**Background**

Crews who inspect power lines, pipelines and wind farms need to look at assets far from the nearest road. A small maker wants to sell them, from its catalogue, an open-frame quadcopter of the 13-inch propeller class, flown by live video. Crews fly from rough ground, carry sensors of many shapes, and make their own repairs on site. About 500 will be built a year.

**Goals**

- Carry a 2 kg payload under the body, held by the crew's own 20 mm straps. A payload 130 mm high must fit while the aircraft stands on level ground.
- Hover for 27 minutes without payload, drawing no more than 460 W.
- Give 45 N of thrust at each rotor for short bursts.
- Hold control and live video at 10 km, with a satellite position fix.
- Let the pilot's view be set anywhere from level to 35° upward, and keep the propellers out of the middle of the picture.
- Let a crew replace a broken rotor support on site without disturbing the electronics.
- Let a crew find a downed aircraft by ear.

**Constraints**

- Ready to fly, without payload: at most 4 kg.
- Plan size with propellers turning: at most 850 x 760 mm.
- Power comes from eight-cell lithium polymer packs, 29.6 V nominal, with the 90 A plug that crews' chargers already fit.
- The pilot's camera is a standard 19 mm unit with an M2 screw in each side.
- On landing, any point of ground contact may take a sideways knock of 100 N, 5 mm above the ground.
- One action by hand must isolate all drives.
- Use is outdoors, in dry weather, with dust and grass.

## Design

## What the loads come to

I budget 3.18 kg ready to fly, of which the pack is 1.45 kg. With payload that is 5.18 kg, or 51 N. Four rotors at 45 N give 180 N, 3.5 times the laden weight.

Three cases size the structure:

- 45 N upward at one motor.
- 140 N downward on the body, when all four rotors pull fully.
- 100 N sideways at a foot.

## Keeping propellers out of the picture and payload off the ground

| Choice | Taken | Alternative | Why it loses |
|---|---|---|---|
| Rotor layout | 436 mm across, 352 mm fore and aft | Square, 396 mm, same diagonal | From the lens, the discs leave 20° clear each side instead of 32° |
| Ground contact | A leg under each motor | Skids under the body | With the mass centre about 215 mm up, an 82 mm stance tips at 11°; legs tip at 39° |
| Pack | On top | Under the belly | It takes the payload's place and its downward view |
| Arms | Four separate, clamped between plates | One-piece frame plate | One broken arm scraps the plate and means stripping the boards |

The propellers are 330 mm across, so neighbouring discs clear each other by 352 - 330 = 22 mm. The swept outline is 766 x 682 mm.

The legs are 155 mm long. Under the 3 mm bottom plate and 3 mm payload pad, 149 mm remains to the floor. The arm roots leave a 22 mm tunnel for one payload strap, and slots at the plate's ends take another.

## Arms that come out under the boards

Each arm is 15 mm wide and 8 mm thick. Two bolts and a standoff screw hold its root between two 3 mm plates. A board-stack screw also passes there, so the root is forked around it. After those three screws and two brace bolts are out and the motor plug is parted, the arm slides outward. Press nuts stay in the main plate. The arm is symmetrical through its thickness, so one part turned over serves all corners.

The arm stands 230 mm clear of the plates. At 45 N, the stress there is 45 x 230 / (15 x 8² / 6) = 65 MPa.

Stiffness decides the material. The frame's flat pieces are carbon-fibre laminate of about 55 GPa, in which 45 N bends the arm 45 x 230³ / (3 x 55,000 x 640) = 5 mm. Phenolic laminate routes cleanly, insulates and lets radio through. At about 7 GPa, though, the same arm would bend 41 mm, and 11 mm in laden hover. Carbon fibre conducts, so the sleeve on each arm's leads runs on under the tape at the root. Self-fusing silicone tape covers the motors' leads from plug to board, and the pack's leads where they pass the plates.

## Thrust without a gearbox

Each propeller sits directly on an outrunner of 380 rpm/V, or 0.025 N m/A. Full throttle takes about 180 A from the pack, 45 A a motor, so 1.13 N m. The motor gives 1.6 N m at peak and 0.75 N m continuously, so full thrust is for bursts only.

Two 686 bearings carry the shaft. Rotor thrust passes through a foot washer into the lower one, which bears against a shoulder. A wave washer under the shaft's collar preloads both with about 14 N. The journal is 5.99 mm, so the inner rings can slide.

The magnets are 1.4 mm thick with a 0.3 mm air gap. This leaves a 1.8 mm steel wall behind them inside a 49 mm rotor.

## Ninety amperes through one plug

Unladen hover takes 460 / 29.6 = 15.5 A. Using 80% of 9 Ah gives 0.8 x 9 / 15.5 = 0.46 h, or 28 minutes.

Laden hover takes about 15.5 x (5.18/3.18)^1.5 = 32 A. By the same rule, 45 N a rotor could take 32 x (180/51)^1.5 = 212 A, or 53 A a motor, rather than 180 A. The controllers therefore have to be set, which the model doesn't show yet, to hold the pack current to 75 A and to allow 212 A for 3 s in a minute, which heats the plug like a steady √((3 x 212² + 57 x 75²) / 60) = 87 A. Bursts of 5 s would make that 94 A. Between bursts, 75 A still lifts some 51 x (75/32)^(2/3) = 90 N, 1.8 times the laden weight.

One four-channel speed controller lies under a finned heat sink, with the flight controller above on the same screws. Silicone grommets isolate both boards. The video transmitter has its own 12 V converter, so a short there leaves the controls alive. There is no switch: pulling the pack's plug isolates everything.

Three 16 AWG leads run along each arm in a sleeve to a three-pole plug. The 8 AWG leads from the aircraft's half of the pack plug are tied to a saddle at the tail.

## Clear views for radio and camera

The satellite receiver sits on the nose, ahead of the pack. The video antenna hangs below the tail, its head more than 110 mm under the pack. The control antenna lies across the tail.

The camera is squeezed between two printed inserts inside a cage of two cheeks. Studs on the inserts stop its tilt at 0° and 40°.

## What each piece is made of

| Pieces | Material | Process and what it asks |
|---|---|---|
| Arms, braces, plates, cheeks | Carbon-fibre laminate | Routed; inside corners need a radius or relief |
| Standoffs | Aluminium 6061-T6 | Turned, tapped from both ends |
| Motor bases, bells | Aluminium 6061-T6 | Turned, then milled |
| Flux rings | Mild steel S235 | Turned from tube |
| Shafts | Stainless steel 420 | Turned, hardened, ground |
| Legs, propellers | PA6-GF30 | Injection moulded; draft, and cores in the thick hubs and stems |
| Camera inserts, antenna and satellite holders | PA12 | Printed; no tooling at 500 to 1,000 a year |
| Payload and battery pads | Chloroprene rubber | Die-cut from 3 mm sheet |
| Heat sink | Aluminium 6063-T6 | Extrusion, sawn and drilled |
| Control boards | FR4 | Etched, placed, reflowed |

Motors' wound stators, magnets, bearings, radios, camera, pack and fasteners are bought. Four M4 screws join leg, arm and motor. Steel sleeves carry their clamp through the leg's nylon flange.

## From bottom plate to propellers

1. Clamp the arms between bottom and main plates, then bolt on the braces.
2. Build and balance each motor aside; fit it with its leg.
3. Stack the boards, solder the leads and tape them where they pass the plates.
4. Fit radios, standoffs, tail holder and payload pad.
5. Stand the camera cage in its slots, close the top plate, and fit the satellite holder and receiver.
6. Strap on the pack; fit the propellers last.

## Check against the brief

| Target | Verdict |
|---|---|
| 2 kg payload, 20 mm straps | Straps fit: the slots are 22 mm long. Lift is ample on paper, 90 N between bursts against 55 N at 3.58 + 2 = 5.58 kg; to be tested |
| 130 mm under the body | Met: 149 mm, and still about 147 mm when the laden weight bends the arms 11 x 7/55 = 1.4 mm |
| 27 min at 460 W | Missed by the sum, and still to be tested. Piece estimates add up nearer 3.56 kg. Of that, carbon fibre's 1.6 kg a litre, against phenolic's 1.4, costs 0.06 kg over the frame's 0.3 litre. The longer leads that the plug needs add some 0.02 kg. At 3.58 kg, power rises to 460 x (3.58/3.18)^1.5 = 549 W and time falls to 23 min. Motors, legs and frame have to lose 3.58 - 3.18 = 0.4 kg, or would the buyer accept 23 min at 549 W? |
| 45 N a rotor | Motor torque suffices, and the arm bends 5 mm; thrust to be tested, with the current it takes |
| 10 km links, satellite fix | To be tested, as the carbon-fibre frame blocks radio where phenolic wouldn't |
| View 0 to 35° up | Met: 0 to 40°, with 31 to 32° clear each side |
| Rotor support replaced on site | Met: five screws and one plug free the arm, and four more screws move its motor and leg to a new one, where the leads are taped down again; boards untouched |
| Found by ear | Buzzer fitted; to be tested. It runs on the pack alone, so a crash that parts the plug silences it: it needs a cell of its own |
| 4 kg | Met: 3.18 kg budgeted, and also at 3.58 kg |
| 850 x 760 mm | Met: 766 x 682 mm |
| Eight-cell pack, 90 A plug | Fits; bursts of 180 to 212 A overload the plug and depend on the controller's limit, to be tested. If the plug overheats, they have to be shorter |
| 19 mm camera | Met: 26 mm between the cheeks, less two inserts of 3.5 mm, leaves 19 mm, and the M2 screws reach 3 mm into its sides |
| 100 N knock | Missed, as long as the arm is unproved. Across the arm, the knock twists it with 100 N x 154 mm = 15.4 N m, or 15,400 / (0.24 x 15 x 8²) = 67 MPa of shear. Along the arm, the same moment bends it at 15,400 / 160 = 96 MPa. A phenolic brace could also buckle, at 28 N if its ends can turn; carbon fibre lifts that limit to 28 x 55/7 = 220 N. But I can't count on the laminate's layers for the arm's shear: it has to be tested, and a thicker, heavier arm fitted if it fails |
| One-action isolation | Missed. Pulling the plug isolates all drives, but it sits between the rear propellers, 436 - 330 = 106 mm apart, where a hand can be cut while they turn. It has to move onto the top of the pack, above the blades, on longer leads that are held down so that neither half can fall into them. Still to be worked out are the leads' way round the pack, a hold that lets the pack be changed, and a pull that doesn't lift the aircraft, which weighs only 3.18 x 9.81 = 31 N |
| Dry weather, dust, grass | To be tested; bearings are shielded, boards are open |

The weak spots are the arm under a sideways knock, the endurance, the plug's place and the plug in bursts.

Four changes are open, and the model that follows has none of them yet:

- Needed before release: the plug's new place, the current limit and the buzzer's own cell.
- Waiting for the buyer's answer: the 0.4 kg.

Release also waits for every test named above, first of all the arm against the knock, and the current limit in bursts.

design.py (build123d, millimetres) builds the pieces and their assembly, and ends with product, the parts list, where each made piece names the folder of its shop programs. Its other words: bodies: what moves as one, the first standing still; joins: how the copies of a body hold; joints: a tree, each at 0 in the pose drawn; holds_by: the pair that keeps a setting, or hand, or load; stops: copies that meet at the end of a range; cables: drawn only; order: each copy with the way it comes from, and how far; show: about six seconds of the product at work; in_place: wound, tied or threaded where it sits; yearly: how many are made in a year; spec: the ratings, loads, sizes and flows of such a product; drives: what moves each axis; tools: tool points with their payload; balances: it walks, flies, swims or balances. Part 1 of 2:

FILE: design.py
"""Long-range FPV quadcopter, 13-inch class. The nose points to -y, the aircraft's left side is +x."""

import math

from build123d import *


# ---- Layout
MOTOR_X, MOTOR_Y = 218, 176
ARM_ANGLE = 35
CORNERS = {"front left": (1, -1), "front right": (-1, -1), "rear right": (-1, 1), "rear left": (1, 1)}
ROTOR_ANGLES = [25, 34, 84, 96]
LEG_H, ARM_T, PLATE_T, STANDOFF_L = 155, 8, 3, 45
Z_BELLY = LEG_H - PLATE_T
Z_ARM = LEG_H + ARM_T
Z_DECK = Z_ARM + PLATE_T
Z_TOP = Z_DECK + STANDOFF_L
Z_ROOF = Z_TOP + PLATE_T
M2_CLEAR, M3_CLEAR, M4_CLEAR = 2.4, 3.2, 4.5

# ---- Arm: x runs outward, from the root to the motor at the origin
ARM_W, PAD_D = 15, 44
PAD_BORE, PILOT_D, PILOT_H, SPIGOT_D, SPIGOT_H = 19, 18.8, 1.5, 18.8, 3  # the bore centres the motor's pilot from above and the leg's spigot from below
GUARD_X, GUARD_HOLE_X, GUARD_HOLE_D = 39, 28, 4.5
LUG_BOLTS = [(-69, -10.5), (-80, -10.5)]
LUG = [(-90, -ARM_W / 2, 4), (-84, -15.5, 4), (-65, -15.5, 4), (-61, -ARM_W / 2, 4)]
TUNNEL = 22  # between the front and the rear roots, for a 20 mm payload strap
ROOT = [(0.1, 40, 2), (0.1, 17, 2), (21, TUNNEL / 2, 3), (28, 17, 4)]  # aircraft's x, y and radius
FORK_W, FORK_LONG, FORK_SHORT = 3.4, 8.5, 4.9  # open round the stack screw, so that an arm slides out under the boards
ROOT_BOLTS = [(6, 31), (22.5, 24.5)]
MOTOR_PCD = 30  # four M4, the usual pattern of 42 mm motors

# ---- Plates and braces: half outlines as x, y, corner radius
STACK = 30.5  # the standard 30.5 x 30.5 M3 board pattern
POST_X = 20.5
NOSE_POST, ARM_POST, WAIST_POST, TAIL_POST = (POST_X, -114.5), (POST_X, 37.5), (POST_X, 102), (12, 130)
CLINCH_HOLE = 4.2
BOTTOM_EDGE = [(17, -51, 5), (31, -41, 4), (32, -31, 3), (41, -30, 4), (41, -20, 4), (38, -16, 4)]
MAIN_EDGE = [(7, -133, 6), (13, -138, 4), (26, -137, 8), (26, -109, 6), (22, -104, 6), (22, -54, 6), (35, -35, 4), (31, -27, 6), (31, 27, 6), (35, 35, 4),
             (20, 56, 12), (16.5, 74, 20), (16.5, 92, 5), (25.5, 98, 5), (25.5, 106, 5), (17, 112, 5), (17, 137, 5)]
TOP_EDGE = [(10, -115, 3), (12, -122, 2), (26, -121, 6), (26, -110, 4), (21, -105, 5), (21, -46, 5), (25.5, -42, 4), (25.5, -33, 4), (21, -29, 5)]
TOP_TAIL = [(21, 93, 4), (25.5, 98, 4), (25.5, 106, 4), (17, 114, 6), (17, 136, 5)]
MAIN_WINDOWS = [(0, -68, 14, 26), (0, -96, 14, 16), (0, 85, 10, 26)]  # x, y, width, length
TOP_WINDOWS = [(0, -88, 16, 20), (0, -12, 16, 26), (0, 24, 16, 26), (0, 60, 16, 26), (0, 96, 16, 26)]
BUZZER_EAR = [(31, 1, 3), (48, 13, 2), (42, 21.5, 2), (31, 13.5, 5)]  # of the main plate, on the left side only, above the arm's way out
PAYLOAD_SLOT_X, PAYLOAD_SLOT_Y, PAYLOAD_SLOT = 24.5, 44.5, (TUNNEL, 3.2)  # one strap goes round the payload's waist, a second over both its ends
SEAT_EDGE, SEAT_T, SEAT_HOLE = [(14, -41, 3), (14, -27, 3), (21, -20, 3)], 3, 7  # the payload's rubber seat stands proud of every screw head
BRACE_X = 153
BRACE_EDGE = [(BRACE_X, 124, 3), (173.5, 138, 3), (173.5, 119, 20), (163.5, 42, 60)]
BRACE_SLOT = [(163.5, 119, 1.5), (170.5, 119, 1.5), (167, 90, 1.5), (163.5, 90, 1.5)]
STANDOFF_D, STANDOFF_THREAD, STANDOFF_DRILL = 6, 8.5, 11

# ---- Camera cage: the cheek's outline as y, z above the deck, corner radius
CHEEK_X, CHEEK_H = 13, STANDOFF_L + 0.05  # taller than the standoffs, so that the top plate pinches the cage
CHEEK_EDGE = [(-136, 0, 2), (-141, 6, 4), (-141, 19, 6), (-125, CHEEK_H, 3), (-98, CHEEK_H, 2), (-106, 24, 12), (-98, 0, 2)]
TAB_L, TAB_H, TAB_PLAY, LOW_TAB_Y, HIGH_TAB_Y, RELIEF_D = 8, 2.8, 0.05, -122, -108, 2.4
CAMERA_Y, CAMERA_Z, CAMERA_TILT, CAMERA_W = -123, Z_DECK + 24, 15, 19  # a standard 19 mm camera with M2 side screws
CROSS_Y, CROSS_Z = -134, Z_DECK + 6.5
TILT_RANGE, STOP_D, STOP_BEHIND, PEG_D, PEG_HOLE, PEG_L, PEG_PITCH = 40, 4, 7, 3.6, 4, 2.6, 10
SPRING_WASHER = (5, 2.2, 0.5)

# ---- Satellite receiver and tail
GPS_Y, GPS_W, GPS_T, GPS_BOX, GPS_H, GPS_FLANGE = -90, 31, 6, 38, 18, 2
DIPOLE_Y, DIPOLE_Z, DIPOLE_L = 149, Z_DECK + 5, 70
SMA_X, SMA_Y, SHELF_T, VIDEO_ANTENNA_L = -23, 136, 3, 80  # the video antenna hangs under the tail, its head 110 below the pack and 45 below the frame
SMA_Z = Z_DECK + SHELF_T

# ---- Motor, heights from the top of the arm
BASE_D, BASE_T, BASE_NOTCH_R, BASE_NOTCH_AT = 46, 7, 11, 24
SHOULDER_D, TUBE_D, TUBE_TOP, TUBE_BORE = 21, 17, 29, 11
BEARING_BORE, BEARING_D, BEARING_W, BEARING_PRESS = 6, 13, 5, 0.01  # 686 bearings
JOURNAL_D = BEARING_BORE - 0.01  # a sliding fit in the inner rings, so that the wave washer can move them
Z_BEARINGS = [1.5, TUBE_TOP - BEARING_W]
WAVE_WASHER = (8.4, 6.2, 0.9)  # under the shaft's collar: it preloads both bearings from 0.7 to 1.3 of gap and bears being pressed flat, and thrust goes past it into the foot washer
Z_COLLAR = TUBE_TOP + WAVE_WASHER[2]
STATOR_D, STATOR_H, Z_STATOR, TEETH, YOKE_D, TOOTH_W, END_TURN = 42, 14, 14, 12, 23, 3.2, 4
MAGNETS, MAGNET_T, MAGNET_ARC, AIR_GAP = 14, 1.4, 18, 0.3
COMB_H, POCKET_ARC = 2, MAGNET_ARC + 0.2  # the bell's spigot ends in a comb, which spaces the magnets
PUTTY_ARC, PUTTY_T, PUTTY_H = 20, 0.8, 3  # in the ring's skirt; the balancing machine gives each rotor's amount and angle, to grade G6.3
BELL_D, Z_RING, Z_BELL, Z_CEILING, Z_CROWN, Z_PROP = 49, 9, 31, 34, 37, 42
RING_BORE = STATOR_D + 2 * (AIR_GAP + MAGNET_T)
BELL_BORE, BOSS_D, BELL_CHAMFER = 43, 19, 1.2
SPOKE_PAIRS, SPOKE_ANGLE, SPOKE_W, SPOKE_GAP, WINDOW_IN, WINDOW_OUT, WINDOW_R = 4, 20, 2, 3.2, 11.5, 21.3, 1.5
COLLAR_D, SEAT_D, SEAT_PRESS, SHAFT_TOP, PROP_THREAD = 8, 6.5, 0.03, 65, 12
FOOT_THREAD, FOOT_DRILL, FOOT_WASHER_T = 8, 10.5, 1
GLUE_GAP = 0.04

# ---- Propeller, 13 x 8 inch. A row: radius, leading edge, trailing edge, height of the leading edge, fall to the trailing edge, thickness
BLADES, HUB_D, HUB_H, HUB_CROWN, HUB_BORE, ROOT_FILLET, TRAILING_EDGE, CAMBER = 3, 25, 13, 0.3, 6.02, 2, 0.4, 0.035
BLADE = [(7, 9, -9, 8, 4.4, 6.2), (14, 9.6, -9.6, 8.9, 6, 5.8), (22, 12.5, -11.5, 10.4, 9.3, 5), (32, 15.5, -13.5, 11.6, 13, 4.3), (45, 18, -14.5, 11.9, 15.5, 3.8),
         (60, 19, -14, 11.8, 15, 3.4), (80, 18.5, -12.4, 11.2, 12, 2.9), (100, 17, -10.7, 10.4, 8.9, 2.5), (120, 14.8, -9, 9.5, 6.4, 2.1), (140, 12, -7.3, 8.6, 4.5, 1.7),
         (152, 10, -6.3, 8.1, 3.5, 1.5), (159, 8.3, -5.7, 7.7, 2.8, 1.3), (163, 5.8, -5.1, 7.2, 2.1, 1.2), (165, 2.5, -4, 6.6, 1.3, 1.1)]
HUB_POCKET_R, HUB_POCKET_W, HUB_POCKET_H = 7.8, 3.2, 10  # coring from below

# ---- Leg
LEG_FLANGE_D, LEG_FLANGE_T, LEG_TOP_D, LEG_TIP_D, RIB_T, RIB_DRAFT = 40, 4, 33, 12, 4.2, 0.5
LIMITER_D, LIMITER_BORE, LIMITER_FLANGE_D, LIMITER_FLANGE_T = 6, 4.4, 8.5, 0.8  # steel sleeves carry the motor screws' clamp through the nylon
STEM_D, STEM_END_D, STEM_L, STEM_WALL = 20, 8.5, 112, 2.2  # hollow
RIB_FILLET, FLANGE_FILLET = 1.2, 0.7  # half the wall along the ribs; less under the flange, where the sleeves seat
LEG_WINDOWS = [[(10, -20, 1), (13.2, -20, 1), (10.4, -62, 1), (7.8, -62, 1)], [(7, -78, 1), (9.4, -78, 1), (7.2, -112, 0.8), (5.2, -112, 0.8)]]

# ---- Board stack
BOARD_T, BOARD_HOLE, CLINCH_H, RISER_H, SPACER_H = 1.6, 4, 1.5, 3, 10
GROMMET_D, GROMMET_LIP = 6.5, 1.5  # M3 silicone grommets for 4 mm holes: no board touches a screw
ESC_W, ESC_L, FC_W, BOARD_R = 61, 62, 41, 3
SINK_W, SINK_L, SINK_T, SINK_RELIEF, FIN_T, FIN_H = 50, 43, 2.5, (19, 1), 1.2, 7  # the fins run with the flight
FIN_XS = [0, 3.5, 7, 10.5, 20.5, 24.4]  # each side; the spacers stand in the wide lane
FET_X, FET_W, FET_H, GAP_PAD_W = 22.3, 5.3, 1, 6  # the rows of transistors, and the pads that lead their heat into the sink
Z_ESC = Z_DECK + CLINCH_H + RISER_H + GROMMET_LIP
Z_SINK = Z_ESC + BOARD_T + GROMMET_LIP
Z_FC = Z_SINK + SINK_T + SPACER_H + GROMMET_LIP
PHASE_X, PHASE_PITCH, SOLDER = 28, 7, (3.8, 5.4, 3.4)
PHASE_YS = [PHASE_PITCH * (k - 2.5) for k in range(6)]
BATTERY_PAD, CAPACITOR_PAD = (11.5, 26.5), (3.75, 28)
PHASE_HOLE, BATTERY_HOLE, CAPACITOR_HOLE = 2.6, 4.5, 1.1
HARNESS_X = -3.5
FC_SOCKETS = {"harness": (HARNESS_X, -1), "camera": (6.6, -1), "video": (-4.2, 1), "radio": (5.6, 1), "satellite": (-4, 0), "buzzer": (5, 0)}  # place along the edge; front, rear or left edge
VTX_Y, VTX, VTX_PATTERN = 85, (30, 36, 11), 20
RX_Y, RX = 114, (11, 18, 4)
CAPACITOR_Y, CAPACITOR_D, CAPACITOR_L = 37, 16, 25
BUZZER_AT, BUZZER = (44.5, 17), (20, 12.5, 7)

# ---- Battery
BATTERY, BATTERY_Y, BATTERY_TOP_R, BATTERY_FOOT_R = (56, 150, 81), 41, 10, 6
WRAP_FOLD, WRAP_T = [(15, 70, 2), (3, 44, 2)], 0.8  # the wrap's flap, folded down over each end
PAD, PAD_R = (34, 136, 3), 4
Z_BATTERY = Z_ROOF + PAD[2]
STRAP_W, STRAP_T, STRAP_YS, FLAP_ENDS, STRAP_NOTCH_X = 30, 1.5, [5, 66], [21, 4], 19
HEM_W, HEM_H = 2, 0.7  # the bound edge of each strap's flap
XT90_AT, XT90, XT90_SHEATH, XT90_PITCH, POWER_D = (17, 161, 234), (21, 10, 12), 7, 11, 6.3
POWER_Z, POWER_X, SADDLE, TIE_W, TIE_T = Z_DECK + 27, 3.2, (8, 3), 2.5, 1  # the power leads are tied to a saddle between the tail standoffs
BALANCE_AT, BALANCE = (29, 134, 257), (25, 4.5, 8)

# ---- Motor leads, along the arm
LEAD_D, LEAD_PITCH, SLEEVE_WALL, TAPE_T = 3, 3.1, 0.5, 0.5
SLEEVE_FROM, SLEEVE_TO, MOTOR_TAPE, ROOT_TAPE = -31, -170, (-46, 14), (-172, 18)  # the sleeve runs on under the root tape, as the arm conducts
PLUG_AT, PLUG_ANGLE, PLUG, PLUG_CAP, PLUG_PITCH = (53, 67.5), 22, (8, 16, 7), (6, 14, 6.4), 3.6

UP = (Align.CENTER, Align.CENTER, Align.MIN)
DOWN = (Align.CENTER, Align.CENTER, Align.MAX)
ARM_COS, ARM_SIN = math.cos(math.radians(ARM_ANGLE)), math.sin(math.radians(ARM_ANGLE))


def from_arm(u, v):
    """A point of the rear left arm in the aircraft's x and y."""
    return MOTOR_X + u * ARM_COS - v * ARM_SIN, MOTOR_Y + u * ARM_SIN + v * ARM_COS


def to_arm(x, y):
    return (x - MOTOR_X) * ARM_COS + (y - MOTOR_Y) * ARM_SIN, (y - MOTOR_Y) * ARM_COS - (x - MOTOR_X) * ARM_SIN


def pair(*points):
    return [(side * x, y) for x, y in points for side in (1, -1)]


def four(*points):
    return [(sx * x, sy * y) for x, y in points for sx, sy in CORNERS.values()]


def both_sides(half):
    return half + [(-x, y, r) for x, y, r in reversed(half)]


def both_ends(half):
    return half + [(x, -y, r) for x, y, r in reversed(half)]


def rounded(corners):
    """A polygon through x, y, each corner with its own radius."""
    with BuildSketch() as sketch:
        with BuildLine():
            FilletPolyline(*[c[:2] for c in corners], radius=[c[2] for c in corners], close=True)
        make_face()
    face = sketch.sketch.face()
    return Sketch([face if face.normal_at().Z > 0 else -face])


def turned(*points):
    """Half a section about z, through radius, height."""
    return Face(Wire.make_polygon([(r, 0, z) for r, z in points]))


STACK_HOLES = four((STACK / 2, STACK / 2))
POSTS = four(ARM_POST) + pair(NOSE_POST, WAIST_POST, TAIL_POST)
BRACE_BOLTS = four(*[from_arm(*b) for b in LUG_BOLTS])
VTX_HOLES = [(x, VTX_Y + y) for x, y in four((VTX_PATTERN / 2, VTX_PATTERN / 2))]
SEAT_HOLES = STACK_HOLES + four(ROOT_BOLTS[0])
PHASE_PADS = pair(*[(PHASE_X, y) for y in PHASE_YS])
MOTOR_HOLES = four((MOTOR_PCD / 2 / math.sqrt(2), MOTOR_PCD / 2 / math.sqrt(2)))


# ---------------------------------------------------------------- Frame
def make_arm():
    half = ARM_W / 2
    root, (u, v), side = [(*to_arm(x, y), r) for x, y, r in ROOT], to_arm(STACK / 2, STACK / 2), FORK_W / 2
    root[2:2] = [(u - FORK_LONG, v + side, 1), (u + side, v + side, 1.6), (u + side, v - side, 1.6), (u - FORK_SHORT, v - side, 0.5)]
    with BuildPart() as arm:
        with BuildSketch() as plan:
            add(rounded([(0, half, 1), (root[0][0] + 12, half, 10), *root, (to_arm(ROOT[-1][0], 34)[0], -half, 5), *LUG, (0, -half, 1)]))
            Circle(PAD_D / 2)
            add(rounded([(10, -16, 1), (GUARD_X, 0, 2), (10, 16, 1)]))
            on_pad = [v for v in plan.vertices() if abs(math.hypot(v.X, v.Y) - PAD_D / 2) < 0.01 and abs(v.Y) > 1]
            fillet(on_pad, 8)
        extrude(amount=ARM_T / 2, both=True)
        Hole(PAD_BORE / 2)
        with Locations(*MOTOR_HOLES):
            Hole(M4_CLEAR / 2)
        with Locations((GUARD_HOLE_X, 0)):
            Hole(GUARD_HOLE_D / 2)
        with Locations(*LUG_BOLTS, *[to_arm(*p) for p in (*ROOT_BOLTS, ARM_POST)]):
            Hole(M3_CLEAR / 2)
    return arm.part


def make_brace():
    with BuildPart() as brace:
        with BuildSketch():
            add(rounded(both_ends(BRACE_EDGE)))
            for end in (1, -1):
                add(rounded([(x, end * y, r) for x, y, r in BRACE_SLOT]), mode=Mode.SUBTRACT)
        extrude(amount=PLATE_T)
        with Locations(*[b for b in BRACE_BOLTS if b[0] > 0]):
            Hole(M3_CLEAR / 2)
    return brace.part


def make_bottom_plate():
    with BuildPart() as plate:
        with BuildSketch():
            add(rounded(both_sides(both_ends(BOTTOM_EDGE))))
            with Locations(*pair((PAYLOAD_SLOT_X, 0))):
                SlotOverall(*PAYLOAD_SLOT, rotation=90, mode=Mode.SUBTRACT)
            with GridLocations(0, 2 * PAYLOAD_SLOT_Y, 1, 2):
                SlotOverall(*PAYLOAD_SLOT, mode=Mode.SUBTRACT)
        extrude(amount=PLATE_T)
        with Locations(*STACK_HOLES, *four(*ROOT_BOLTS, ARM_POST)):
            Hole(M3_CLEAR / 2)
    return plate.part


def make_payload_pad():
    with BuildPart() as pad:
        with BuildSketch():
            add(rounded(both_sides(both_ends(SEAT_EDGE))))
        extrude(amount=SEAT_T)
        with Locations(*SEAT_HOLES):
            Hole(SEAT_HOLE / 2)
    return pad.part


def tab_slots(y):
    """The two slots that take the cheeks' tabs. The cutter's reliefs lie in the long sides, so that the tabs bear on the whole of both ends."""
    width, length = PLATE_T + 2 * TAB_PLAY, TAB_L + TAB_PLAY
    with BuildSketch() as slots:
        with Locations(*pair((CHEEK_X + PLATE_T / 2, y))):
            Rectangle(width, length)
            with GridLocations(width, length - RELIEF_D, 2, 2):
                Circle(RELIEF_D / 2)
    return slots.sketch


def make_main_plate():
    edge, waist = both_sides(MAIN_EDGE), sum(y < 0 for x, y, r in MAIN_EDGE)
    with BuildPart() as plate:
        with BuildSketch():
            add(rounded(edge[:waist] + BUZZER_EAR + edge[waist:]))
            for x, y, width, length in MAIN_WINDOWS:
                with Locations((x, y)):
                    RectangleRounded(width, length, 4, mode=Mode.SUBTRACT)
            add(tab_slots(LOW_TAB_Y), mode=Mode.SUBTRACT)
        extrude(amount=PLATE_T)
        with Locations(*POSTS):
            Hole(M3_CLEAR / 2)
        with Locations(*STACK_HOLES, *four(*ROOT_BOLTS)):
            Hole(CLINCH_HOLE / 2)
        with Locations(*VTX_HOLES):
            Hole(M2_CLEAR / 2)
    return plate.part


def make_top_plate():
    side, reach = TOP_EDGE[-1][0], STRAP_W / 2 + 1
    notches = [c for y in STRAP_YS for c in ((side, y - reach - 3, 2), (STRAP_NOTCH_X, y - reach, 2), (STRAP_NOTCH_X, y + reach, 2), (side, y + reach + 3, 2))]
    front, rear = notches[:4], notches[4:]
    ear = [(side, 29, 4), (25.5, 33, 4), (25.5, 41, 4), (side, 45, 2)]
    with BuildPart() as plate:
        with BuildSketch():
            add(rounded(both_sides(TOP_EDGE + front + ear + rear + TOP_TAIL)))
            for x, y, width, length in TOP_WINDOWS:
                with Locations((x, y)):
                    RectangleRounded(width, length, 4, mode=Mode.SUBTRACT)
            add(tab_slots(HIGH_TAB_Y), mode=Mode.SUBTRACT)
        extrude(amount=PLATE_T)
        with Locations(*POSTS):
            Hole(M3_CLEAR / 2)
    return plate.part


def make_camera_cheek():
    """Lies flat: its x is the aircraft's y, its y the height above the deck."""
    with BuildPart() as cheek:
        with BuildSketch() as plan:
            add(rounded(CHEEK_EDGE))
            for y, z in ((LOW_TAB_Y, 0), (HIGH_TAB_Y, CHEEK_H)):
                with Locations((y, z)):
                    RectangleRounded(TAB_L, 2 * TAB_H, 0.6)
                    with Locations(*pair((TAB_L / 2 + RELIEF_D / 2, 0))):
                        Circle(RELIEF_D / 2, mode=Mode.SUBTRACT)
        extrude(amount=PLATE_T)
        with Locations((CAMERA_Y, CAMERA_Z - Z_DECK)):
            Hole(M2_CLEAR / 2)
            with PolarLocations(PEG_PITCH / 2, 2, start_angle=90 - TILT_RANGE / 2):
                Hole(PEG_HOLE / 2)
        with Locations((CROSS_Y, CROSS_Z - Z_DECK)):
            Hole(M3_CLEAR / 2)
    return cheek.part


def standoff(length):
    with BuildPart() as post:
        Cylinder(STANDOFF_D / 2, length, align=UP)
        chamfer(post.edges().filter_by(GeomType.CIRCLE), 0.3)
        for end in (Plane.XY.offset(length), -Plane.XY):
            with Locations(end):
                Hole(3 / 2, STANDOFF_THREAD)
                Hole(2.5 / 2, STANDOFF_DRILL)
    return post.part


def make_standoff():
    return standoff(STANDOFF_L)


def make_cross_standoff():
    return standoff(2 * CHEEK_X)


def make_camera_insert():
    """Pegged to the cheek. The side screw squeezes it between cheek and camera, and so holds the tilt; its two studs end the tilt."""
    flange, stud = CHEEK_X - CAMERA_W / 2, Vector(STOP_BEHIND, (CAMERA_W + STOP_D) / 2).rotate(Axis.Z, TILT_RANGE / 2)
    with BuildPart() as insert:
        with BuildSketch():
            add(rounded([(-6, -8, 5), (stud.X - 2.5, -stud.Y - 2.5, 2.5), (6, -stud.Y - 2.5, 2.5), (6, stud.Y + 2.5, 2.5), (stud.X - 2.5, stud.Y + 2.5, 2.5), (-6, 8, 5)]))
        extrude(amount=flange)
        with BuildSketch(Plane.XY.offset(flange)):
            with GridLocations(0, PEG_PITCH, 1, 2):
                Circle(PEG_D / 2)
        extrude(amount=PEG_L)
        chamfer(insert.edges().group_by(Axis.Z)[-1], 0.4)
        with Locations((stud.X, stud.Y), (stud.X, -stud.Y)):
            Cylinder(STOP_D / 2, 3, align=DOWN)
        Hole(M2_CLEAR / 2)
    return insert.part


def make_satellite_holder():
    ear_x, ear_y = NOSE_POST[0], NOSE_POST[1] - GPS_Y
    with BuildPart() as holder:
        with BuildSketch():
            add(rounded(both_sides([(10, ear_y + 1, 2), (14, ear_y - 6, 2), (ear_x + 5, ear_y - 6, 5), (ear_x + 5, ear_y + 4, 4), (GPS_BOX / 2, ear_y + 10, 4), (GPS_BOX / 2, 0, 0.5)])))
        extrude(amount=GPS_FLANGE)
        with BuildSketch():
            RectangleRounded(GPS_BOX, GPS_BOX, 4)
        extrude(amount=GPS_H)
        fillet(holder.edges().group_by(Axis.Z)[-1], 1.5)
        with BuildSketch(Plane.XY.offset(GPS_H)):
            RectangleRounded(GPS_W + 0.6, GPS_W + 0.6, 2.5)
        extrude(amount=1 - GPS_T, mode=Mode.SUBTRACT)
        with BuildSketch():
            RectangleRounded(GPS_W - 4, GPS_W - 4, 3)  # room for the receiver's can and lead
        extrude(amount=GPS_H, mode=Mode.SUBTRACT)
        with Locations(*pair((ear_x, ear_y))):
            Hole(3.4 / 2)
    return holder.part


def make_antenna_holder():
    """Slides over the tail standoffs, and is shut in between the plates."""
    x, y = TAIL_POST
    with BuildPart() as holder:
        with BuildSketch():
            add(rounded(both_sides([(x + 4.5, y - 4, 3), (x + 4.5, y + 9, 6), (11, DIPOLE_Y + 4, 2)])))
        extrude(amount=9)
        with Locations(*pair(TAIL_POST)):
            Cylinder(4.6, STANDOFF_L - 0.2, align=UP)
        with BuildSketch():
            SlotCenterPoint(((SMA_X - x) / 2, SMA_Y), (SMA_X, SMA_Y), 10)
            with Locations((SMA_X, SMA_Y)):
                Circle(6.2)
                Circle(6.6 / 2, mode=Mode.SUBTRACT)  # for an SMA bulkhead jack
        extrude(amount=SHELF_T)
        with BuildSketch(Plane.XY.offset(POWER_Z - POWER_D / 2 - Z_DECK)):
            with Locations((0, y)):
                Rectangle(2 * x, SADDLE[0])
                with GridLocations(2 * POWER_X + POWER_D + TIE_T, 0, 2, 1):
                    Rectangle(TIE_T + 0.6, TIE_W + 0.6, mode=Mode.SUBTRACT)
        extrude(amount=-SADDLE[1])
        with Locations(*pair(TAIL_POST)):
            Hole((STANDOFF_D + 0.4) / 2, 2 * STANDOFF_L)
        with Locations((0, DIPOLE_Y, DIPOLE_Z - Z_DECK - 2)):
            Box(12.4, 4.4, 10, align=UP, mode=Mode.SUBTRACT)
        with Locations((0, DIPOLE_Y, DIPOLE_Z - Z_DECK - 1.2)):
            Box(40, 2.4, 10, align=UP, mode=Mode.SUBTRACT)
            Box(2.4, 24, 10, align=(Align.CENTER, Align.MAX, Align.MIN), mode=Mode.SUBTRACT)
    return holder.part


def make_battery_pad():
    with BuildPart() as pad:
        with BuildSketch():
            RectangleRounded(*PAD[:2], PAD_R)
        extrude(amount=PAD[2])
    return pad.part


def leg_window(corners):
    """A window through the outer rib, with the draft of the side core that forms it."""
    far = rounded([(x + (0.5 if k in (1, 2) else -0.5), z + (0.5 if k < 2 else -0.5), r + 0.5) for k, (x, z, r) in enumerate(corners)])
    return loft([Plane.XZ.offset(RIB_T / 2 + 1) * rounded(corners), Plane.XZ.offset(-LEG_FLANGE_D * 0.6) * far])


def leg_blank():
    """The flange is at z = 0, the tip below; x runs outward along the arm."""
    tip, spigot, thin = LEG_TIP_D / 2, SPIGOT_D / 2, RIB_T / 2 - (LEG_H - LEG_FLANGE_T) * math.tan(math.radians(RIB_DRAFT))
    with BuildPart() as leg:
        for plane in (Plane.XZ, Plane.YZ):
            with BuildSketch(plane):
                Polygon((-RIB_T / 2, -LEG_FLANGE_T), (-thin, -LEG_H), (thin, -LEG_H), (RIB_T / 2, -LEG_FLANGE_T), align=None)
            extrude(amount=LEG_TOP_D, both=True)
        revolve(turned((0, -LEG_FLANGE_T), (STEM_D / 2, -LEG_FLANGE_T), (STEM_END_D / 2, -STEM_L), (0, -STEM_L - 12)), Axis.Z)
        rib_roots = [e for e in leg.edges() - leg.edges().filter_by(Plane.XY) if math.hypot(e.center().X, e.center().Y) < STEM_D / 2]
        fillet(rib_roots, RIB_FILLET)
        with BuildSketch(Plane.XZ) as side:
            Polygon((0, -LEG_H), (tip - 0.3, -LEG_H), (LEG_TOP_D / 2, -LEG_FLANGE_T), (0, -LEG_FLANGE_T), align=None)
            fillet(side.vertices().group_by(Axis.Y)[0].sort_by(Axis.X)[-1], tip - 1.5)
        revolve(axis=Axis.Z, mode=Mode.INTERSECT)
        with BuildSketch():
            Circle(LEG_FLANGE_D / 2)
        extrude(amount=-LEG_FLANGE_T, taper=1)
        underside = leg.faces().filter_by(Plane.XY).sort_by(Axis.Z)[-2]
        fillet(underside.inner_wires()[0].edges(), FLANGE_FILLET)
        revolve(turned((0, 0), (spigot, 0), (spigot - 0.05, SPIGOT_H - 0.5), (spigot - 0.55, SPIGOT_H), (0, SPIGOT_H)), Axis.Z)
        revolve(turned((0, SPIGOT_H), (STEM_D / 2 - STEM_WALL + 0.05, SPIGOT_H), (STEM_END_D / 2 - STEM_WALL + 0.4, 1 - STEM_L), (0, -STEM_L - 3)), Axis.Z, mode=Mode.SUBTRACT)
        with Locations(*MOTOR_HOLES):
            Hole(LIMITER_D / 2, LEG_FLANGE_T)
    return leg.part


def make_leg():
    blank, windows = leg_blank(), [leg_window(w) for w in LEG_WINDOWS]
    with BuildPart() as leg:
        add(blank)
        add(windows, mode=Mode.SUBTRACT)
    return leg.part


def make_leg_sleeve():
    """A flanged compression limiter, as long as the leg's flange is thick; z = 0 bears under that flange."""
    with BuildPart() as sleeve:
        Cylinder(LIMITER_D / 2, LEG_FLANGE_T, align=UP)
        chamfer(sleeve.edges().group_by(Axis.Z)[-1], 0.3)
        Cylinder(LIMITER_FLANGE_D / 2, LIMITER_FLANGE_T, align=DOWN)
        Hole(LIMITER_BORE / 2)
    return sleeve.part


# ---------------------------------------------------------------- Motor, 4214, 380 rpm/V
def make_motor_base():
    seat, tube, low, high = (BEARING_D - BEARING_PRESS) / 2, (TUBE_D - GLUE_GAP) / 2, Z_BEARINGS[0] + BEARING_W, Z_BEARINGS[1]
    with BuildPart() as base:
        revolve(turned((seat + 0.3, -PILOT_H), (PILOT_D / 2 - 0.5, -PILOT_H), (PILOT_D / 2, 0.5 - PILOT_H), (PILOT_D / 2, 0),
                       (BASE_D / 2 - 0.3, 0), (BASE_D / 2, 0.3), (BASE_D / 2, BASE_T - 0.5), (BASE_D / 2 - 0.5, BASE_T), (SHOULDER_D / 2, BASE_T),
                       (SHOULDER_D / 2, Z_STATOR), (tube, Z_STATOR), (tube, TUBE_TOP - 0.5), (tube - 0.5, TUBE_TOP), (seat + 0.3, TUBE_TOP), (seat, TUBE_TOP - 0.3), (seat, high),
                       (TUBE_BORE / 2, high), (TUBE_BORE / 2, low), (seat, low), (seat, 0.3 - PILOT_H)), Axis.Z)
        with PolarLocations(BASE_NOTCH_AT, 4):
            Cylinder(BASE_NOTCH_R, BASE_T, align=UP, mode=Mode.SUBTRACT)
        with Locations(*MOTOR_HOLES):
            Hole(4 / 2, 2 * BASE_T)
    return base.part


def bell_windows():
    """Wide windows between pairs of spokes, and a slot inside each pair."""
    with BuildSketch() as windows:
        Circle(WINDOW_OUT)
        Circle(WINDOW_IN, mode=Mode.SUBTRACT)
        with PolarLocations(WINDOW_OUT / 2 + 1, SPOKE_PAIRS):
            Rectangle(WINDOW_OUT, SPOKE_GAP + 2 * SPOKE_W, mode=Mode.SUBTRACT)
        fillet(windows.vertices(), WINDOW_R)
        with PolarLocations((WINDOW_IN + WINDOW_OUT) / 2, SPOKE_PAIRS):
            SlotOverall(WINDOW_OUT - WINDOW_IN, SPOKE_GAP)
    return windows.sketch


def magnet_pocket():
    """The gap between two teeth of the comb, about +x; its flanks are radial, and it runs out on both sides of the spigot."""
    slope, inner, outer = math.tan(math.radians(POCKET_ARC / 2)), BELL_BORE / 2 - 4, BELL_D / 2 + 3
    return rounded([(r, side * r * slope, 2.6) for r, side in ((inner, -1), (outer, -1), (outer, 1), (inner, 1))])


def make_motor_bell():
    spigot, rim, seat, low = (RING_BORE - GLUE_GAP) / 2, BELL_D / 2, SEAT_D / 2, Z_STATOR + STATOR_H - COMB_H
    with BuildPart() as bell:
        revolve(turned((BELL_BORE / 2, low), (spigot - 0.3, low), (spigot, low + 0.3), (spigot, Z_BELL), (rim, Z_BELL), (rim, Z_CROWN - BELL_CHAMFER), (rim - BELL_CHAMFER, Z_CROWN),
                       (BOSS_D / 2 + 1.5, Z_CROWN), (BOSS_D / 2, Z_CROWN + 1.5), (BOSS_D / 2, Z_PROP - 0.3), (BOSS_D / 2 - 0.3, Z_PROP), (seat, Z_PROP), (seat, Z_CEILING + 0.4),
                       (seat + 0.4, Z_CEILING), (BELL_BORE / 2, Z_CEILING)), Axis.Z)
        extrude(Plane.XY.offset(Z_CEILING) * bell_windows(), Z_CROWN - Z_CEILING, dir=(0, 0, 1), mode=Mode.SUBTRACT)
        with BuildSketch(Plane.XY.offset(low)):
            with PolarLocations(0, MAGNETS):
                add(magnet_pocket())
        extrude(amount=COMB_H, mode=Mode.SUBTRACT)
    return bell.part


def make_flux_ring():
    bore, rim = RING_BORE / 2, BELL_D / 2
    with BuildPart() as ring:
        revolve(turned((bore, Z_RING), (rim - 0.3, Z_RING), (rim, Z_RING + 0.3), (rim, Z_BELL), (bore + 0.4, Z_BELL), (bore, Z_BELL - 0.4)), Axis.Z)
    return ring.part


def make_motor_shaft():
    journal, pin, seat, foot = JOURNAL_D / 2, BEARING_BORE / 2, (SEAT_D + SEAT_PRESS) / 2, Z_BEARINGS[0]
    with BuildPart() as shaft:
        revolve(turned((0, foot), (journal - 0.3, foot), (journal, foot + 0.3), (journal, Z_COLLAR), (COLLAR_D / 2, Z_COLLAR), (COLLAR_D / 2, Z_CEILING), (seat, Z_CEILING),
                       (seat, Z_PROP - 1), (pin, Z_PROP - 0.3), (pin, SHAFT_TOP - 0.7), (pin - 0.7, SHAFT_TOP), (1.2, SHAFT_TOP), (0, SHAFT_TOP - 2.1)), Axis.Z)
        with Locations(-Plane.XY.offset(foot)):
            CounterSinkHole(3 / 2, 3.2 / 2, FOOT_THREAD, 60)
            Hole(2.5 / 2, FOOT_DRILL)
    return shaft.part


def make_stator_core():
    with BuildPart() as core:
        with BuildSketch():
            Circle(STATOR_D / 2)
            Circle(STATOR_D / 2 - 1.5, mode=Mode.SUBTRACT)
            with PolarLocations(STATOR_D / 2, TEETH, start_angle=180 / TEETH):
                Rectangle(5, 2, mode=Mode.SUBTRACT)
            with PolarLocations((STATOR_D + YOKE_D) / 4 - 1, TEETH):
                Rectangle((STATOR_D - YOKE_D) / 2, TOOTH_W)
            Circle(YOKE_D / 2)
            Circle(TUBE_D / 2, mode=Mode.SUBTRACT)
        extrude(amount=STATOR_H)
    return core.part


def make_winding():
    """Twelve coils, and the ring of links under them."""
    inner, outer = YOKE_D / 2 + 0.3, STATOR_D / 2 - 2.2
    with BuildPart() as coil:
        for r, build in ((inner, 1.3), (outer, 2.9)):
            with BuildSketch(Plane.YZ.offset(r)):
                with Locations((0, STATOR_H / 2)):
                    RectangleRounded(TOOTH_W + 2 * build, STATOR_H + 2 * END_TURN - 3.2 + build, 1.2 + build / 2)
        loft()
        Box(STATOR_D, TOOTH_W, STATOR_H, align=UP, mode=Mode.SUBTRACT)
    with BuildPart() as winding:
        with PolarLocations(0, TEETH):
            add(coil.part)
        with BuildSketch(Plane.XY.offset(-END_TURN)):
            Circle(outer - 2)
            Circle(inner + 2, mode=Mode.SUBTRACT)
        extrude(amount=1.6)
    return winding.part


def make_magnet():
    inner, outer = STATOR_D / 2 + AIR_GAP, (RING_BORE - GLUE_GAP) / 2
    with BuildPart() as magnet:
        revolve(turned((inner, 0), (outer, 0), (outer, STATOR_H), (inner, STATOR_H)), Axis.Z, MAGNET_ARC)
    return magnet.part


def make_balancing_putty():
    outer = RING_BORE / 2
    with BuildPart() as putty:
        revolve(turned((outer - PUTTY_T, 0.5), (outer, 0), (outer, PUTTY_H), (outer - PUTTY_T, PUTTY_H - 0.5)), Axis.Z, PUTTY_ARC)
    return putty.part


def make_bearing_inner():
    return tube(8.2, BEARING_BORE, BEARING_W)


def make_bearing_outer():
    with BuildPart() as ring:
        Cylinder(BEARING_D / 2, BEARING_W, align=UP)
        chamfer(ring.edges().filter_by(GeomType.CIRCLE), 0.3)
        Hole(8.6 / 2)
    return ring.part


# ---------------------------------------------------------------- Propellers
def mean_line(row, s):
    """The blade's mean line at the share s of its chord, from the leading edge."""
    r, lead, trail, high, fall, thick = row
    return Vector(r, lead + s * (trail - lead), high - s * fall + 4 * CAMBER * (lead - trail) * s * (1 - s))


def blade_section(row):
    """A cambered aerofoil with a round nose and a thin trailing edge. t runs from -1 under the trailing edge, through 0 at the nose, to 1 above it."""
    steps, swell = [k / 6 for k in range(-6, 7)], 1.3 * (row[5] - 0.6 * TRAILING_EDGE)
    points = [mean_line(row, t * t) + Vector(0, 0, t * (TRAILING_EDGE / 2 + swell * (1 - t * t))) for t in steps]
    return Face(Wire([Edge.make_spline(points, parameters=steps), Edge.make_line(points[-1], points[0])]))


def propeller_blank():
    """As moulded, but for the bore. The blades thicken toward the hub and blend into it."""
    hub, end = HUB_D / 2, HUB_D / 2 - HUB_CROWN
    with BuildPart() as blade:
        loft([blade_section(row) for row in BLADE])
    with BuildPart() as propeller:
        with BuildSketch(Plane.XZ.rotated((0, 0, 180 / BLADES))):
            with BuildLine():
                Polyline((end, 0), (0, 0), (0, HUB_H), (end, HUB_H))
                ThreePointArc((end, HUB_H), (hub, HUB_H / 2), (end, 0))
            make_face()
        revolve(axis=Axis.Z)
        with PolarLocations(0, BLADES):
            add(blade.part)
        fillet(propeller.edges(Select.NEW), ROOT_FILLET)
        chamfer(propeller.edges().filter_by(GeomType.CIRCLE).filter_by(Plane.XY), 0.3)
        with BuildSketch():
            with PolarLocations(HUB_POCKET_R, 2 * BLADES):
                SlotOverall(HUB_POCKET_W + 2.5, HUB_POCKET_W, rotation=90)
        extrude(amount=HUB_POCKET_H, taper=1, mode=Mode.SUBTRACT)
    return propeller.part


def make_propeller_ccw():
    blank = propeller_blank()
    with BuildPart() as propeller:
        add(blank)
        Hole(HUB_BORE / 2)
    return propeller.part


def make_propeller_cw():
    other_hand = make_propeller_ccw()
    with BuildPart() as propeller:
        mirror(other_hand, Plane.XZ)
    return propeller.part


# ---------------------------------------------------------------- Boards
def board(width, length, wire_holes=()):
    with BuildPart() as bare:
        with BuildSketch():
            RectangleRounded(width, length, BOARD_R)
        extrude(amount=BOARD_T)
        with Locations(*STACK_HOLES):
            Hole(BOARD_HOLE / 2)
        for d, places in wire_holes:
            with Locations(*places):
                Hole(d / 2)
    return bare.part


def make_speed_controller():
    return board(ESC_W, ESC_L, [(PHASE_HOLE, PHASE_PADS), (BATTERY_HOLE, pair(BATTERY_PAD)), (CAPACITOR_HOLE, pair(CAPACITOR_PAD))])


def make_flight_controller():
    return board(FC_W, FC_W)


def sink_section():
    """The extrusion's corners as x, z. The relief clears the processors."""
    top, (relief_w, relief_h) = SINK_T + FIN_H, SINK_RELIEF
    fins = [p for x in sorted({s * x for x in FIN_XS for s in (1, -1)}, reverse=True) for p in ((x + FIN_T / 2, SINK_T), (x + FIN_T / 2, top), (x - FIN_T / 2, top), (x - FIN_T / 2, SINK_T))]
    return [(-SINK_W / 2, 0), (-relief_w / 2 - relief_h, 0), (-relief_w / 2, relief_h), (relief_w / 2, relief_h), (relief_w / 2 + relief_h, 0), (SINK_W / 2, 0), *fins[1:-1]]


def make_heat_sink():
    """Lies on the speed controller's grommets; the stack's nuts press it on the gap pads."""
    with BuildPart() as sink:
        with BuildSketch(Plane.XZ):
            Polygon(*sink_section(), align=None)
        extrude(amount=SINK_L / 2, both=True)
        with Locations(*STACK_HOLES):
            Hole(3.4 / 2)
    return sink.part


def make_gap_pad():
    """As pressed over a row of transistors."""
    with BuildPart() as pad:
        Box(GAP_PAD_W, SINK_L, GROMMET_LIP, align=UP)
        with Locations(*[(0, y) for y in PHASE_YS]):
            Box(GAP_PAD_W, FET_W, FET_H, align=UP, mode=Mode.SUBTRACT)
    return pad.part


def make_grommet():
    """z = 0 is the board's underside."""
    with BuildPart() as grommet:
        with Locations((0, 0, -GROMMET_LIP), (0, 0, BOARD_T)):
            Cylinder(GROMMET_D / 2, GROMMET_LIP, align=UP)
        chamfer(grommet.edges().group_by(Axis.Z)[0] + grommet.edges().group_by(Axis.Z)[-1], 0.3)
        Cylinder(BOARD_HOLE / 2, BOARD_T, align=UP)
        Hole(3 / 2)
    return grommet.part


def make_solder_joint():
    """The bead over a motor lead's end."""
    with BuildPart() as bead:
        with BuildSketch():
            SlotOverall(SOLDER[1], SOLDER[0], rotation=90)
        extrude(amount=SOLDER[2])
        fillet(bead.edges().group_by(Axis.Z)[-1], 1.7)
    return bead.part


# ---------------------------------------------------------------- Bought units
def make_battery():
    width, length, height = BATTERY
    section = [(width / 2, 0, BATTERY_FOOT_R), (width / 2, height, BATTERY_TOP_R)]
    shoulder = [(width / 2 - 3, 1.5, BATTERY_FOOT_R), (width / 2 - 3, height - 2.5, BATTERY_TOP_R + 3)]
    folded = [(width / 2 - 9, 5, BATTERY_FOOT_R), (width / 2 - 9, height - 7, BATTERY_TOP_R)]  # the wrap, drawn in over each end
    end = length / 2 - WRAP_T
    stations = [(end - 10, section), (end - 3.5, shoulder), (end, folded)]
    with BuildPart() as pack:
        loft([Plane.XZ.offset(y) * rounded(both_sides(s)) for y, s in [(-y, s) for y, s in reversed(stations)] + stations], ruled=True)
        with BuildSketch(Plane.XZ):
            add(rounded(both_sides(WRAP_FOLD[::-1])))
        extrude(amount=length / 2, both=True)
    return pack.part


def strap(flap_end):
    """Round the pack and the top plate, through its buckle and back on itself; z = 0 is the underside of the pack."""
    half, high, low = BATTERY[0] / 2, BATTERY[2], Z_TOP - Z_BATTERY
    with BuildPart() as band:
        with BuildSketch(Plane.XZ):
            inside = add(rounded(both_sides([(STRAP_NOTCH_X + 0.3, low, 0.5), (half, 1.5, 5), (half, high, BATTERY_TOP_R)])))
            offset(amount=STRAP_T)
            add(rounded([(-half - 2 * STRAP_T - 1, 30, 1), (-half - 2 * STRAP_T - 1, high + 2 * STRAP_T + 1, BATTERY_TOP_R + 4), (flap_end - STRAP_W / 2, high + 2 * STRAP_T + 1, 0.01),
                         (flap_end - STRAP_W / 2, high - 2, 0.5), (-half + 1, 30, 0.5)]))
            add(rounded(both_sides([(STRAP_NOTCH_X + 0.3, low, 0.5), (half, 1.5, 5), (half, high, BATTERY_TOP_R)])), mode=Mode.SUBTRACT)
        extrude(amount=STRAP_W / 2, both=True)
        with BuildSketch(Plane.XY.offset(high + 1)):
            with Locations((flap_end - STRAP_W / 2 - 1, 0)):
                RectangleRounded(2, STRAP_W, 0.01)
            with Locations((flap_end - STRAP_W / 2, 0)):
                Circle(STRAP_W / 2)
                Rectangle(STRAP_W, STRAP_W + 1, align=(Align.MAX, Align.CENTER), mode=Mode.SUBTRACT)
        extrude(amount=2 * STRAP_T)
        with BuildSketch(Plane.XY.offset(high + 2 * STRAP_T + 1)):
            for inset, mode in ((0.2, Mode.ADD), (0.2 + HEM_W, Mode.SUBTRACT)):
                with Locations((flap_end - STRAP_W / 2 - half, 0)):
                    SlotCenterToCenter(2 * half, STRAP_W - 2 * inset, mode=mode)
            with Locations((BATTERY_TOP_R - half, 0)):
                Rectangle(4 * half, STRAP_W, align=(Align.MAX, Align.CENTER), mode=Mode.SUBTRACT)
        extrude(amount=HEM_H)
        with BuildSketch(Plane.YZ.offset(-half - 0.5)):
            with Locations((0, 26)):
                RectangleRounded(STRAP_W + 6, 12, 3)  # the buckle
                RectangleRounded(STRAP_W + 0.5, 6, 1, mode=Mode.SUBTRACT)
        extrude(amount=-3)
    return band.part


def make_front_strap():
    return strap(FLAP_ENDS[0])


def make_rear_strap():
    return strap(FLAP_ENDS[1])


def block(width, length, height, corner):
    with BuildPart() as body:
        with BuildSketch():
            RectangleRounded(width, length, corner)
        extrude(amount=height)
    return body.part


def tube(outside, bore, length):
    with BuildPart() as sleeve:
        Cylinder(outside / 2, length, align=UP)
        Hole(bore / 2)
    return sleeve.part


def make_camera():
    """Tilts about x at the origin, and looks toward -y."""
    with BuildPart() as camera:
        with BuildSketch(Plane.XZ.offset(-10)):
            RectangleRounded(CAMERA_W, CAMERA_W, 2)
        extrude(amount=14)
        with BuildSketch(Plane.XZ.offset(4)):
            Circle(6)
        extrude(amount=5)
        with BuildSketch(Plane.XZ.offset(9)):
            Circle(7)
        extrude(amount=6)
        with Locations(Plane.XZ.offset(15)):
            Hole(5, 0.8)
        with Locations(Plane.YZ.offset(CAMERA_W / 2), -Plane.YZ.offset(-CAMERA_W / 2)):
            Hole(2 / 2, 4.5)
    return camera.part


def make_satellite_receiver():
    with BuildPart() as receiver:
        with BuildSketch():
            RectangleRounded(GPS_W, GPS_W, 2.5)
        extrude(amount=GPS_T)
        chamfer(receiver.edges().group_by(Axis.Z)[-1], 0.4)
        Box(20, 20, 3, align=DOWN)
    return receiver.part


def make_video_transmitter():
    with BuildPart() as transmitter:
        with BuildSketch():
            RectangleRounded(*VTX[:2], 2)
        extrude(amount=VTX[2])
        with Locations((0, 0, VTX[2])):
            with GridLocations(3.5, 0, 7, 1):
                Box(2, VTX[1], 3.5, align=DOWN, mode=Mode.SUBTRACT)
        with Locations(-Plane.XY):
            with GridLocations(VTX_PATTERN, VTX_PATTERN, 2, 2):
                Hole(2 / 2, 6)
    return transmitter.part


def make_radio_receiver():
    return block(*RX, 1)


def make_buzzer():
    with BuildPart() as buzzer:
        Box(*BUZZER, align=UP)
        fillet(buzzer.edges().filter_by(Axis.X), 1.5)
    return buzzer.part


def make_capacitor():
    with BuildPart() as can:
        Cylinder(CAPACITOR_D / 2, CAPACITOR_L, align=UP)
        fillet(can.edges().filter_by(GeomType.CIRCLE), 1)
    return can.part


def make_radio_antenna():
    with BuildPart() as dipole:
        Box(12, 4, 4)
        Cylinder(0.8, DIPOLE_L, rotation=(0, 90, 0))
    return dipole.part


def make_antenna_jack():
    """An SMA bulkhead jack, 1/4-36; z = 0 bears on the shelf."""
    with BuildPart() as jack:
        with BuildSketch():
            RegularPolygon(4, 6, major_radius=False)
        extrude(amount=-2)
        Cylinder(2, 7, align=DOWN)
        Cylinder(6.35 / 2, 10, align=UP)
    return jack.part


def make_antenna_nut():
    with BuildPart() as nut:
        with BuildSketch():
            RegularPolygon(4, 6, major_radius=False)
            Circle(6.35 / 2, mode=Mode.SUBTRACT)
        extrude(amount=2)
    return nut.part


def make_video_antenna():
    with BuildPart() as antenna:
        with Locations((0, 0, VIDEO_ANTENNA_L)):
            Cylinder(7, 20, align=DOWN)
        fillet(antenna.edges().filter_by(GeomType.CIRCLE), 2.5)
        Cylinder(2.5, VIDEO_ANTENNA_L, align=UP)
        with BuildSketch():
            RegularPolygon(4, 6, major_radius=False)
        extrude(amount=8)
        Cylinder(6.35 / 2, 4.5, align=UP, mode=Mode.SUBTRACT)
    return antenna.part


def keyed(width, depth, height):
    """A plug's shell, with the two cut corners that key it."""
    with BuildPart() as shell:
        with BuildSketch():
            add(rounded([(-width / 2, -depth / 2, 1), (width / 2 - 3, -depth / 2, 1), (width / 2, 3 - depth / 2, 1), (width / 2, depth / 2 - 3, 1), (width / 2 - 3, depth / 2, 1), (-width / 2, depth / 2, 1)]))
        extrude(amount=height)
    return shell.part


def make_battery_plug():
    """An XT90 pair, mated at z = 0: the pack's socket above, the aircraft's plug below."""
    half, neck = keyed(*XT90[:2], XT90[2] - 0.2), keyed(XT90[0] - 2, XT90[1] - 2, 2)
    with BuildPart() as plug:
        with Locations((0, 0, 0.2), (0, 0, -XT90[2])):
            add(half)
        with Locations((0, 0, -1)):
            add(neck)
    return plug.part


def make_battery_plug_sheath():
    with BuildPart() as sheath:
        add(keyed(XT90[0] - 0.6, XT90[1] - 0.6, XT90_SHEATH))
        with Locations(*pair((XT90_PITCH / 2, 0))):
            Hole(POWER_D / 2 + 0.15)
    return sheath.part


def make_cable_tie():
    """Round both power leads and their saddle; z = 0 is the middle of the leads."""
    half, top = POWER_X + POWER_D / 2, POWER_D / 2
    inside = rounded(both_sides([(half, -top - SADDLE[1], 0.05), (half, top, top)]))
    with BuildPart() as tie:
        with BuildSketch(Plane.XZ):
            add(inside)
            offset(amount=TIE_T)
            add(inside, mode=Mode.SUBTRACT)
        extrude(amount=TIE_W / 2, both=True)
        with Locations((0, 0, top)):
            Box(4.5, 4.5, 3.5, align=UP)
    return tie.part


def make_balance_plug():
    with BuildPart() as plug:
        Box(*BALANCE, align=UP)
        with Locations(*[(x, -BALANCE[1] / 2, 0) for x in (-9, 9)]):
            Box(1, 1.6, BALANCE[2], align=UP)
    return plug.part


def make_motor_plug():
    """A three-pole pair along x, mated at the origin."""
    length, width, height = PLUG
    with BuildPart() as plug:
        with BuildSketch(Plane.YZ):
            RectangleRounded(width, height, 2)
        extrude(amount=length, both=True)
        with BuildSketch(Plane.YZ):
            Rectangle(2 * width, 2 * height)
            RectangleRounded(width - 1.6, height - 1.6, 1.2, mode=Mode.SUBTRACT)
        extrude(amount=0.15, both=True, mode=Mode.SUBTRACT)
    return plug.part


def make_motor_plug_cap():
    with BuildPart() as cap:
        with BuildSketch(Plane.YZ):
            RectangleRounded(*PLUG_CAP[1:], 2)
            with GridLocations(PLUG_PITCH, 0, 3, 1):
                Circle(LEAD_D / 2 + 0.1, mode=Mode.SUBTRACT)
        extrude(amount=PLUG_CAP[0])
    return cap.part


SLEEVE_H = LEAD_D + 0.2 + 2 * SLEEVE_WALL


def make_lead_sleeve():
    with BuildPart() as sleeve:
        with BuildSketch(Plane.YZ.offset(SLEEVE_TO)):
            with Locations((0, SLEEVE_H / 2)):
                SlotCenterToCenter(2 * LEAD_PITCH, SLEEVE_H)
                SlotCenterToCenter(2 * LEAD_PITCH, SLEEVE_H - 2 * SLEEVE_WALL, mode=Mode.SUBTRACT)
        extrude(amount=SLEEVE_FROM - SLEEVE_TO)
    return sleeve.part

def tape(start, width, high):
    """Wound round the arm and what lies on it."""
    inside = rounded(both_sides([(ARM_W / 2, -ARM_T, 0.05), (ARM_W / 2, 0.2, 0.5), (LEAD_PITCH + 1.9, high, 1.5)]))
    with BuildPart() as band:
        with BuildSketch(Plane.YZ.offset(start)):
            add(inside)
            offset(amount=TAPE_T)
            add(inside, mode=Mode.SUBTRACT)
        extrude(amount=width)
    return band.part


def make_motor_tape():
    return tape(*MOTOR_TAPE, SLEEVE_H)


def make_root_tape():
    return tape(*ROOT_TAPE, SLEEVE_H)


# ---------------------------------------------------------------- Fasteners
def button_screw(length):
    """ISO 7380, M3."""
    with BuildPart() as screw:
        with BuildSketch(Plane.XZ):
            with BuildLine():
                Polyline((1.15, 1.65), (0, 1.65), (0, -length), (1.15, -length), (1.5, 0.35 - length), (1.5, 0), (2.85, 0), (2.85, 0.25))
                RadiusArc((2.85, 0.25), (1.15, 1.65), -3)
            make_face()
        revolve(axis=Axis.Z)
        with BuildSketch(Plane.XY.offset(1.65)):
            RegularPolygon(1, 6, major_radius=False)
        extrude(amount=-1, mode=Mode.SUBTRACT)
    return screw.part


def cap_screw(d, length):
    """ISO 4762."""
    head, key = {2: (3.8, 1.5), 3: (5.5, 2.5), 4: (7, 3)}[d]
    with BuildPart() as screw:
        revolve(turned((0, -length), (0.38 * d, -length), (d / 2, 0.12 * d - length), (d / 2, 0), (head / 2, 0), (head / 2, 0.9 * d), (head / 2 - 0.1 * d, d), (0, d)), Axis.Z)
        with BuildSketch(Plane.XY.offset(d)):
            RegularPolygon(key / 2, 6, major_radius=False)
        extrude(amount=-0.55 * d, mode=Mode.SUBTRACT)
    return screw.part


def locknut(d, flats, hex_h, height, flange=0):
    with BuildPart() as nut:
        with BuildSketch():
            RegularPolygon(flats / 2, 6, major_radius=False)
        extrude(amount=hex_h)
        Cylinder(0.47 * flats, height, align=UP)
        fillet(nut.edges().group_by(Axis.Z)[-1], 0.12 * d)
        if flange:
            revolve(turned((0, 0), (flange / 2, 0), (flange / 2, 1.1), (flats / 2 - 0.2, 2), (0, 2)), Axis.Z)
        Hole(d / 2)
    return nut.part


def make_propeller_nut():
    return locknut(6, 10, 5.7, 8, flange=14.2)


def make_press_nut():
    with BuildPart() as nut:
        Cylinder(6.3 / 2, CLINCH_H, align=UP)
        Cylinder(CLINCH_HOLE / 2, 0.9, align=DOWN)
        Hole(3 / 2)
    return nut.part


# ---------------------------------------------------------------- Places
def heading(sx, sy, angle):
    """The rear left corner's angle, mirrored into another corner."""
    return math.degrees(math.atan2(sy * math.sin(math.radians(angle)), sx * math.cos(math.radians(angle))))


FLIP = Rot(180, 0, 0)
MOUNTS = [Pos(sx * MOTOR_X, sy * MOTOR_Y, Z_ARM) * Rot(0, 0, heading(sx, sy, ARM_ANGLE)) for sx, sy in CORNERS.values()]
ROTORS = [Pos(sx * MOTOR_X, sy * MOTOR_Y, Z_ARM) * Rot(0, 0, angle) for (sx, sy), angle in zip(CORNERS.values(), ROTOR_ANGLES)]
PLUGS = [Pos(sx * PLUG_AT[0], sy * PLUG_AT[1], Z_ARM + PLUG[2] / 2) * Rot(0, 0, heading(sx, sy, PLUG_ANGLE)) for sx, sy in CORNERS.values()]
CAMERA = Pos(0, CAMERA_Y, CAMERA_Z) * Rot(-CAMERA_TILT, 0, 0)
SIDES = [Rot(0, 90, 0), Rot(0, -90, 0)]
SMA_JACK = Pos(SMA_X, SMA_Y, SMA_Z) * FLIP * Rot(0, 0, 30)
BATTERY_PLUG = Pos(XT90_AT) * Rot(-20, 5, 0)
BALANCE_PLUG = Pos(BALANCE_AT) * Rot(0, 0, 34) * Rot(-25, 0, 0)

if __name__ == "__main__":
    arm, brace, cheek, post, insert, leg = make_arm(), make_brace(), make_camera_cheek(), make_standoff(), make_camera_insert(), make_leg()
    base, bell, ring, shaft, core, winding, magnet = make_motor_base(), make_motor_bell(), make_flux_ring(), make_motor_shaft(), make_stator_core(), make_winding(), make_magnet()
    inner, outer, cw, ccw, propeller_nut = make_bearing_inner(), make_bearing_outer(), make_propeller_cw(), make_propeller_ccw(), make_propeller_nut()
    m3x6, m3x10, m3x16, m3x20, m3x45, m4x18, m2x8, m2x10 = button_screw(6), button_screw(10), button_screw(16), button_screw(20), button_screw(45), cap_screw(4, 18), cap_screw(2, 8), cap_screw(2, 10)
    m3_nut, press_nut, foot_washer = locknut(3, 5.5, 2.4, 4), make_press_nut(), tube(COLLAR_D, M3_CLEAR, FOOT_WASHER_T)
    riser, spacer, grommet, gap_pad, bead = tube(6, M3_CLEAR, RISER_H), tube(6, M3_CLEAR, SPACER_H), make_grommet(), make_gap_pad(), make_solder_joint()
    wave_washer, putty = tube(*WAVE_WASHER), make_balancing_putty()
    sleeve, motor_tape, root_tape, sheath = make_lead_sleeve(), make_motor_tape(), make_root_tape(), make_battery_plug_sheath()
    motor_plug, plug_cap, leg_sleeve, spring_washer = make_motor_plug(), make_motor_plug_cap(), make_leg_sleeve(), tube(*SPRING_WASHER)
    assembly = Compound(children=[
        Pos(0, 0, Z_BELLY) * make_bottom_plate(),  # Bottom plate-1
        Pos(0, 0, Z_BELLY - SEAT_T) * make_payload_pad(),  # Payload pad-1
        Pos(0, 0, Z_ARM) * make_main_plate(),  # Main plate-1
        Pos(0, 0, Z_TOP) * make_top_plate(),  # Top plate-1
        *[m * Pos(0, 0, -ARM_T / 2) * Rot(0 if sx == sy else 180, 0, 0) * arm for m, (sx, sy) in zip(MOUNTS, CORNERS.values())],  # Arm
        *[Pos(0, 0, Z_BELLY) * Rot(0, 0, turn) * brace for turn in (0, 180)],  # Brace
        *[Pos(x, y, Z_ARM) * m3x16 for x, y in BRACE_BOLTS],  # Brace bolt
        *[Pos(x, y, Z_BELLY) * FLIP * m3_nut for x, y in BRACE_BOLTS],  # Brace nut
        *[Pos(x, y, Z_DECK) * press_nut for x, y in four(*ROOT_BOLTS) + STACK_HOLES],  # Press nut
        *[Pos(x, y, Z_BELLY) * FLIP * m3x16 for x, y in four(*ROOT_BOLTS)],  # Arm bolt
        *[Pos(x, y, Z_DECK) * post for x, y in POSTS],  # Standoff
        *[Pos(x, y, Z_BELLY) * FLIP * m3x20 for x, y in POSTS[:4]],  # Standoff bolt
        *[Pos(x, y, Z_ARM) * FLIP * m3x10 for x, y in POSTS[4:]],  # Deck screw
        *[Pos(x, y, Z_ROOF) * m3x10 for x, y in POSTS if y != NOSE_POST[1]],  # Top screw
        *[Pos(x, y, Z_ROOF + GPS_FLANGE) * m3x10 for x, y in pair(NOSE_POST)],  # Holder screw
        *[Pos(x, 0, Z_DECK) * Plane.YZ.location * cheek for x in (CHEEK_X, -CHEEK_X - PLATE_T)],  # Camera cheek
        Pos(-CHEEK_X, CROSS_Y, CROSS_Z) * SIDES[0] * make_cross_standoff(),  # Cross standoff-1
        *[Pos(0, CROSS_Y, CROSS_Z) * side * Pos(0, 0, CHEEK_X + PLATE_T) * m3x10 for side in SIDES],  # Cage screw
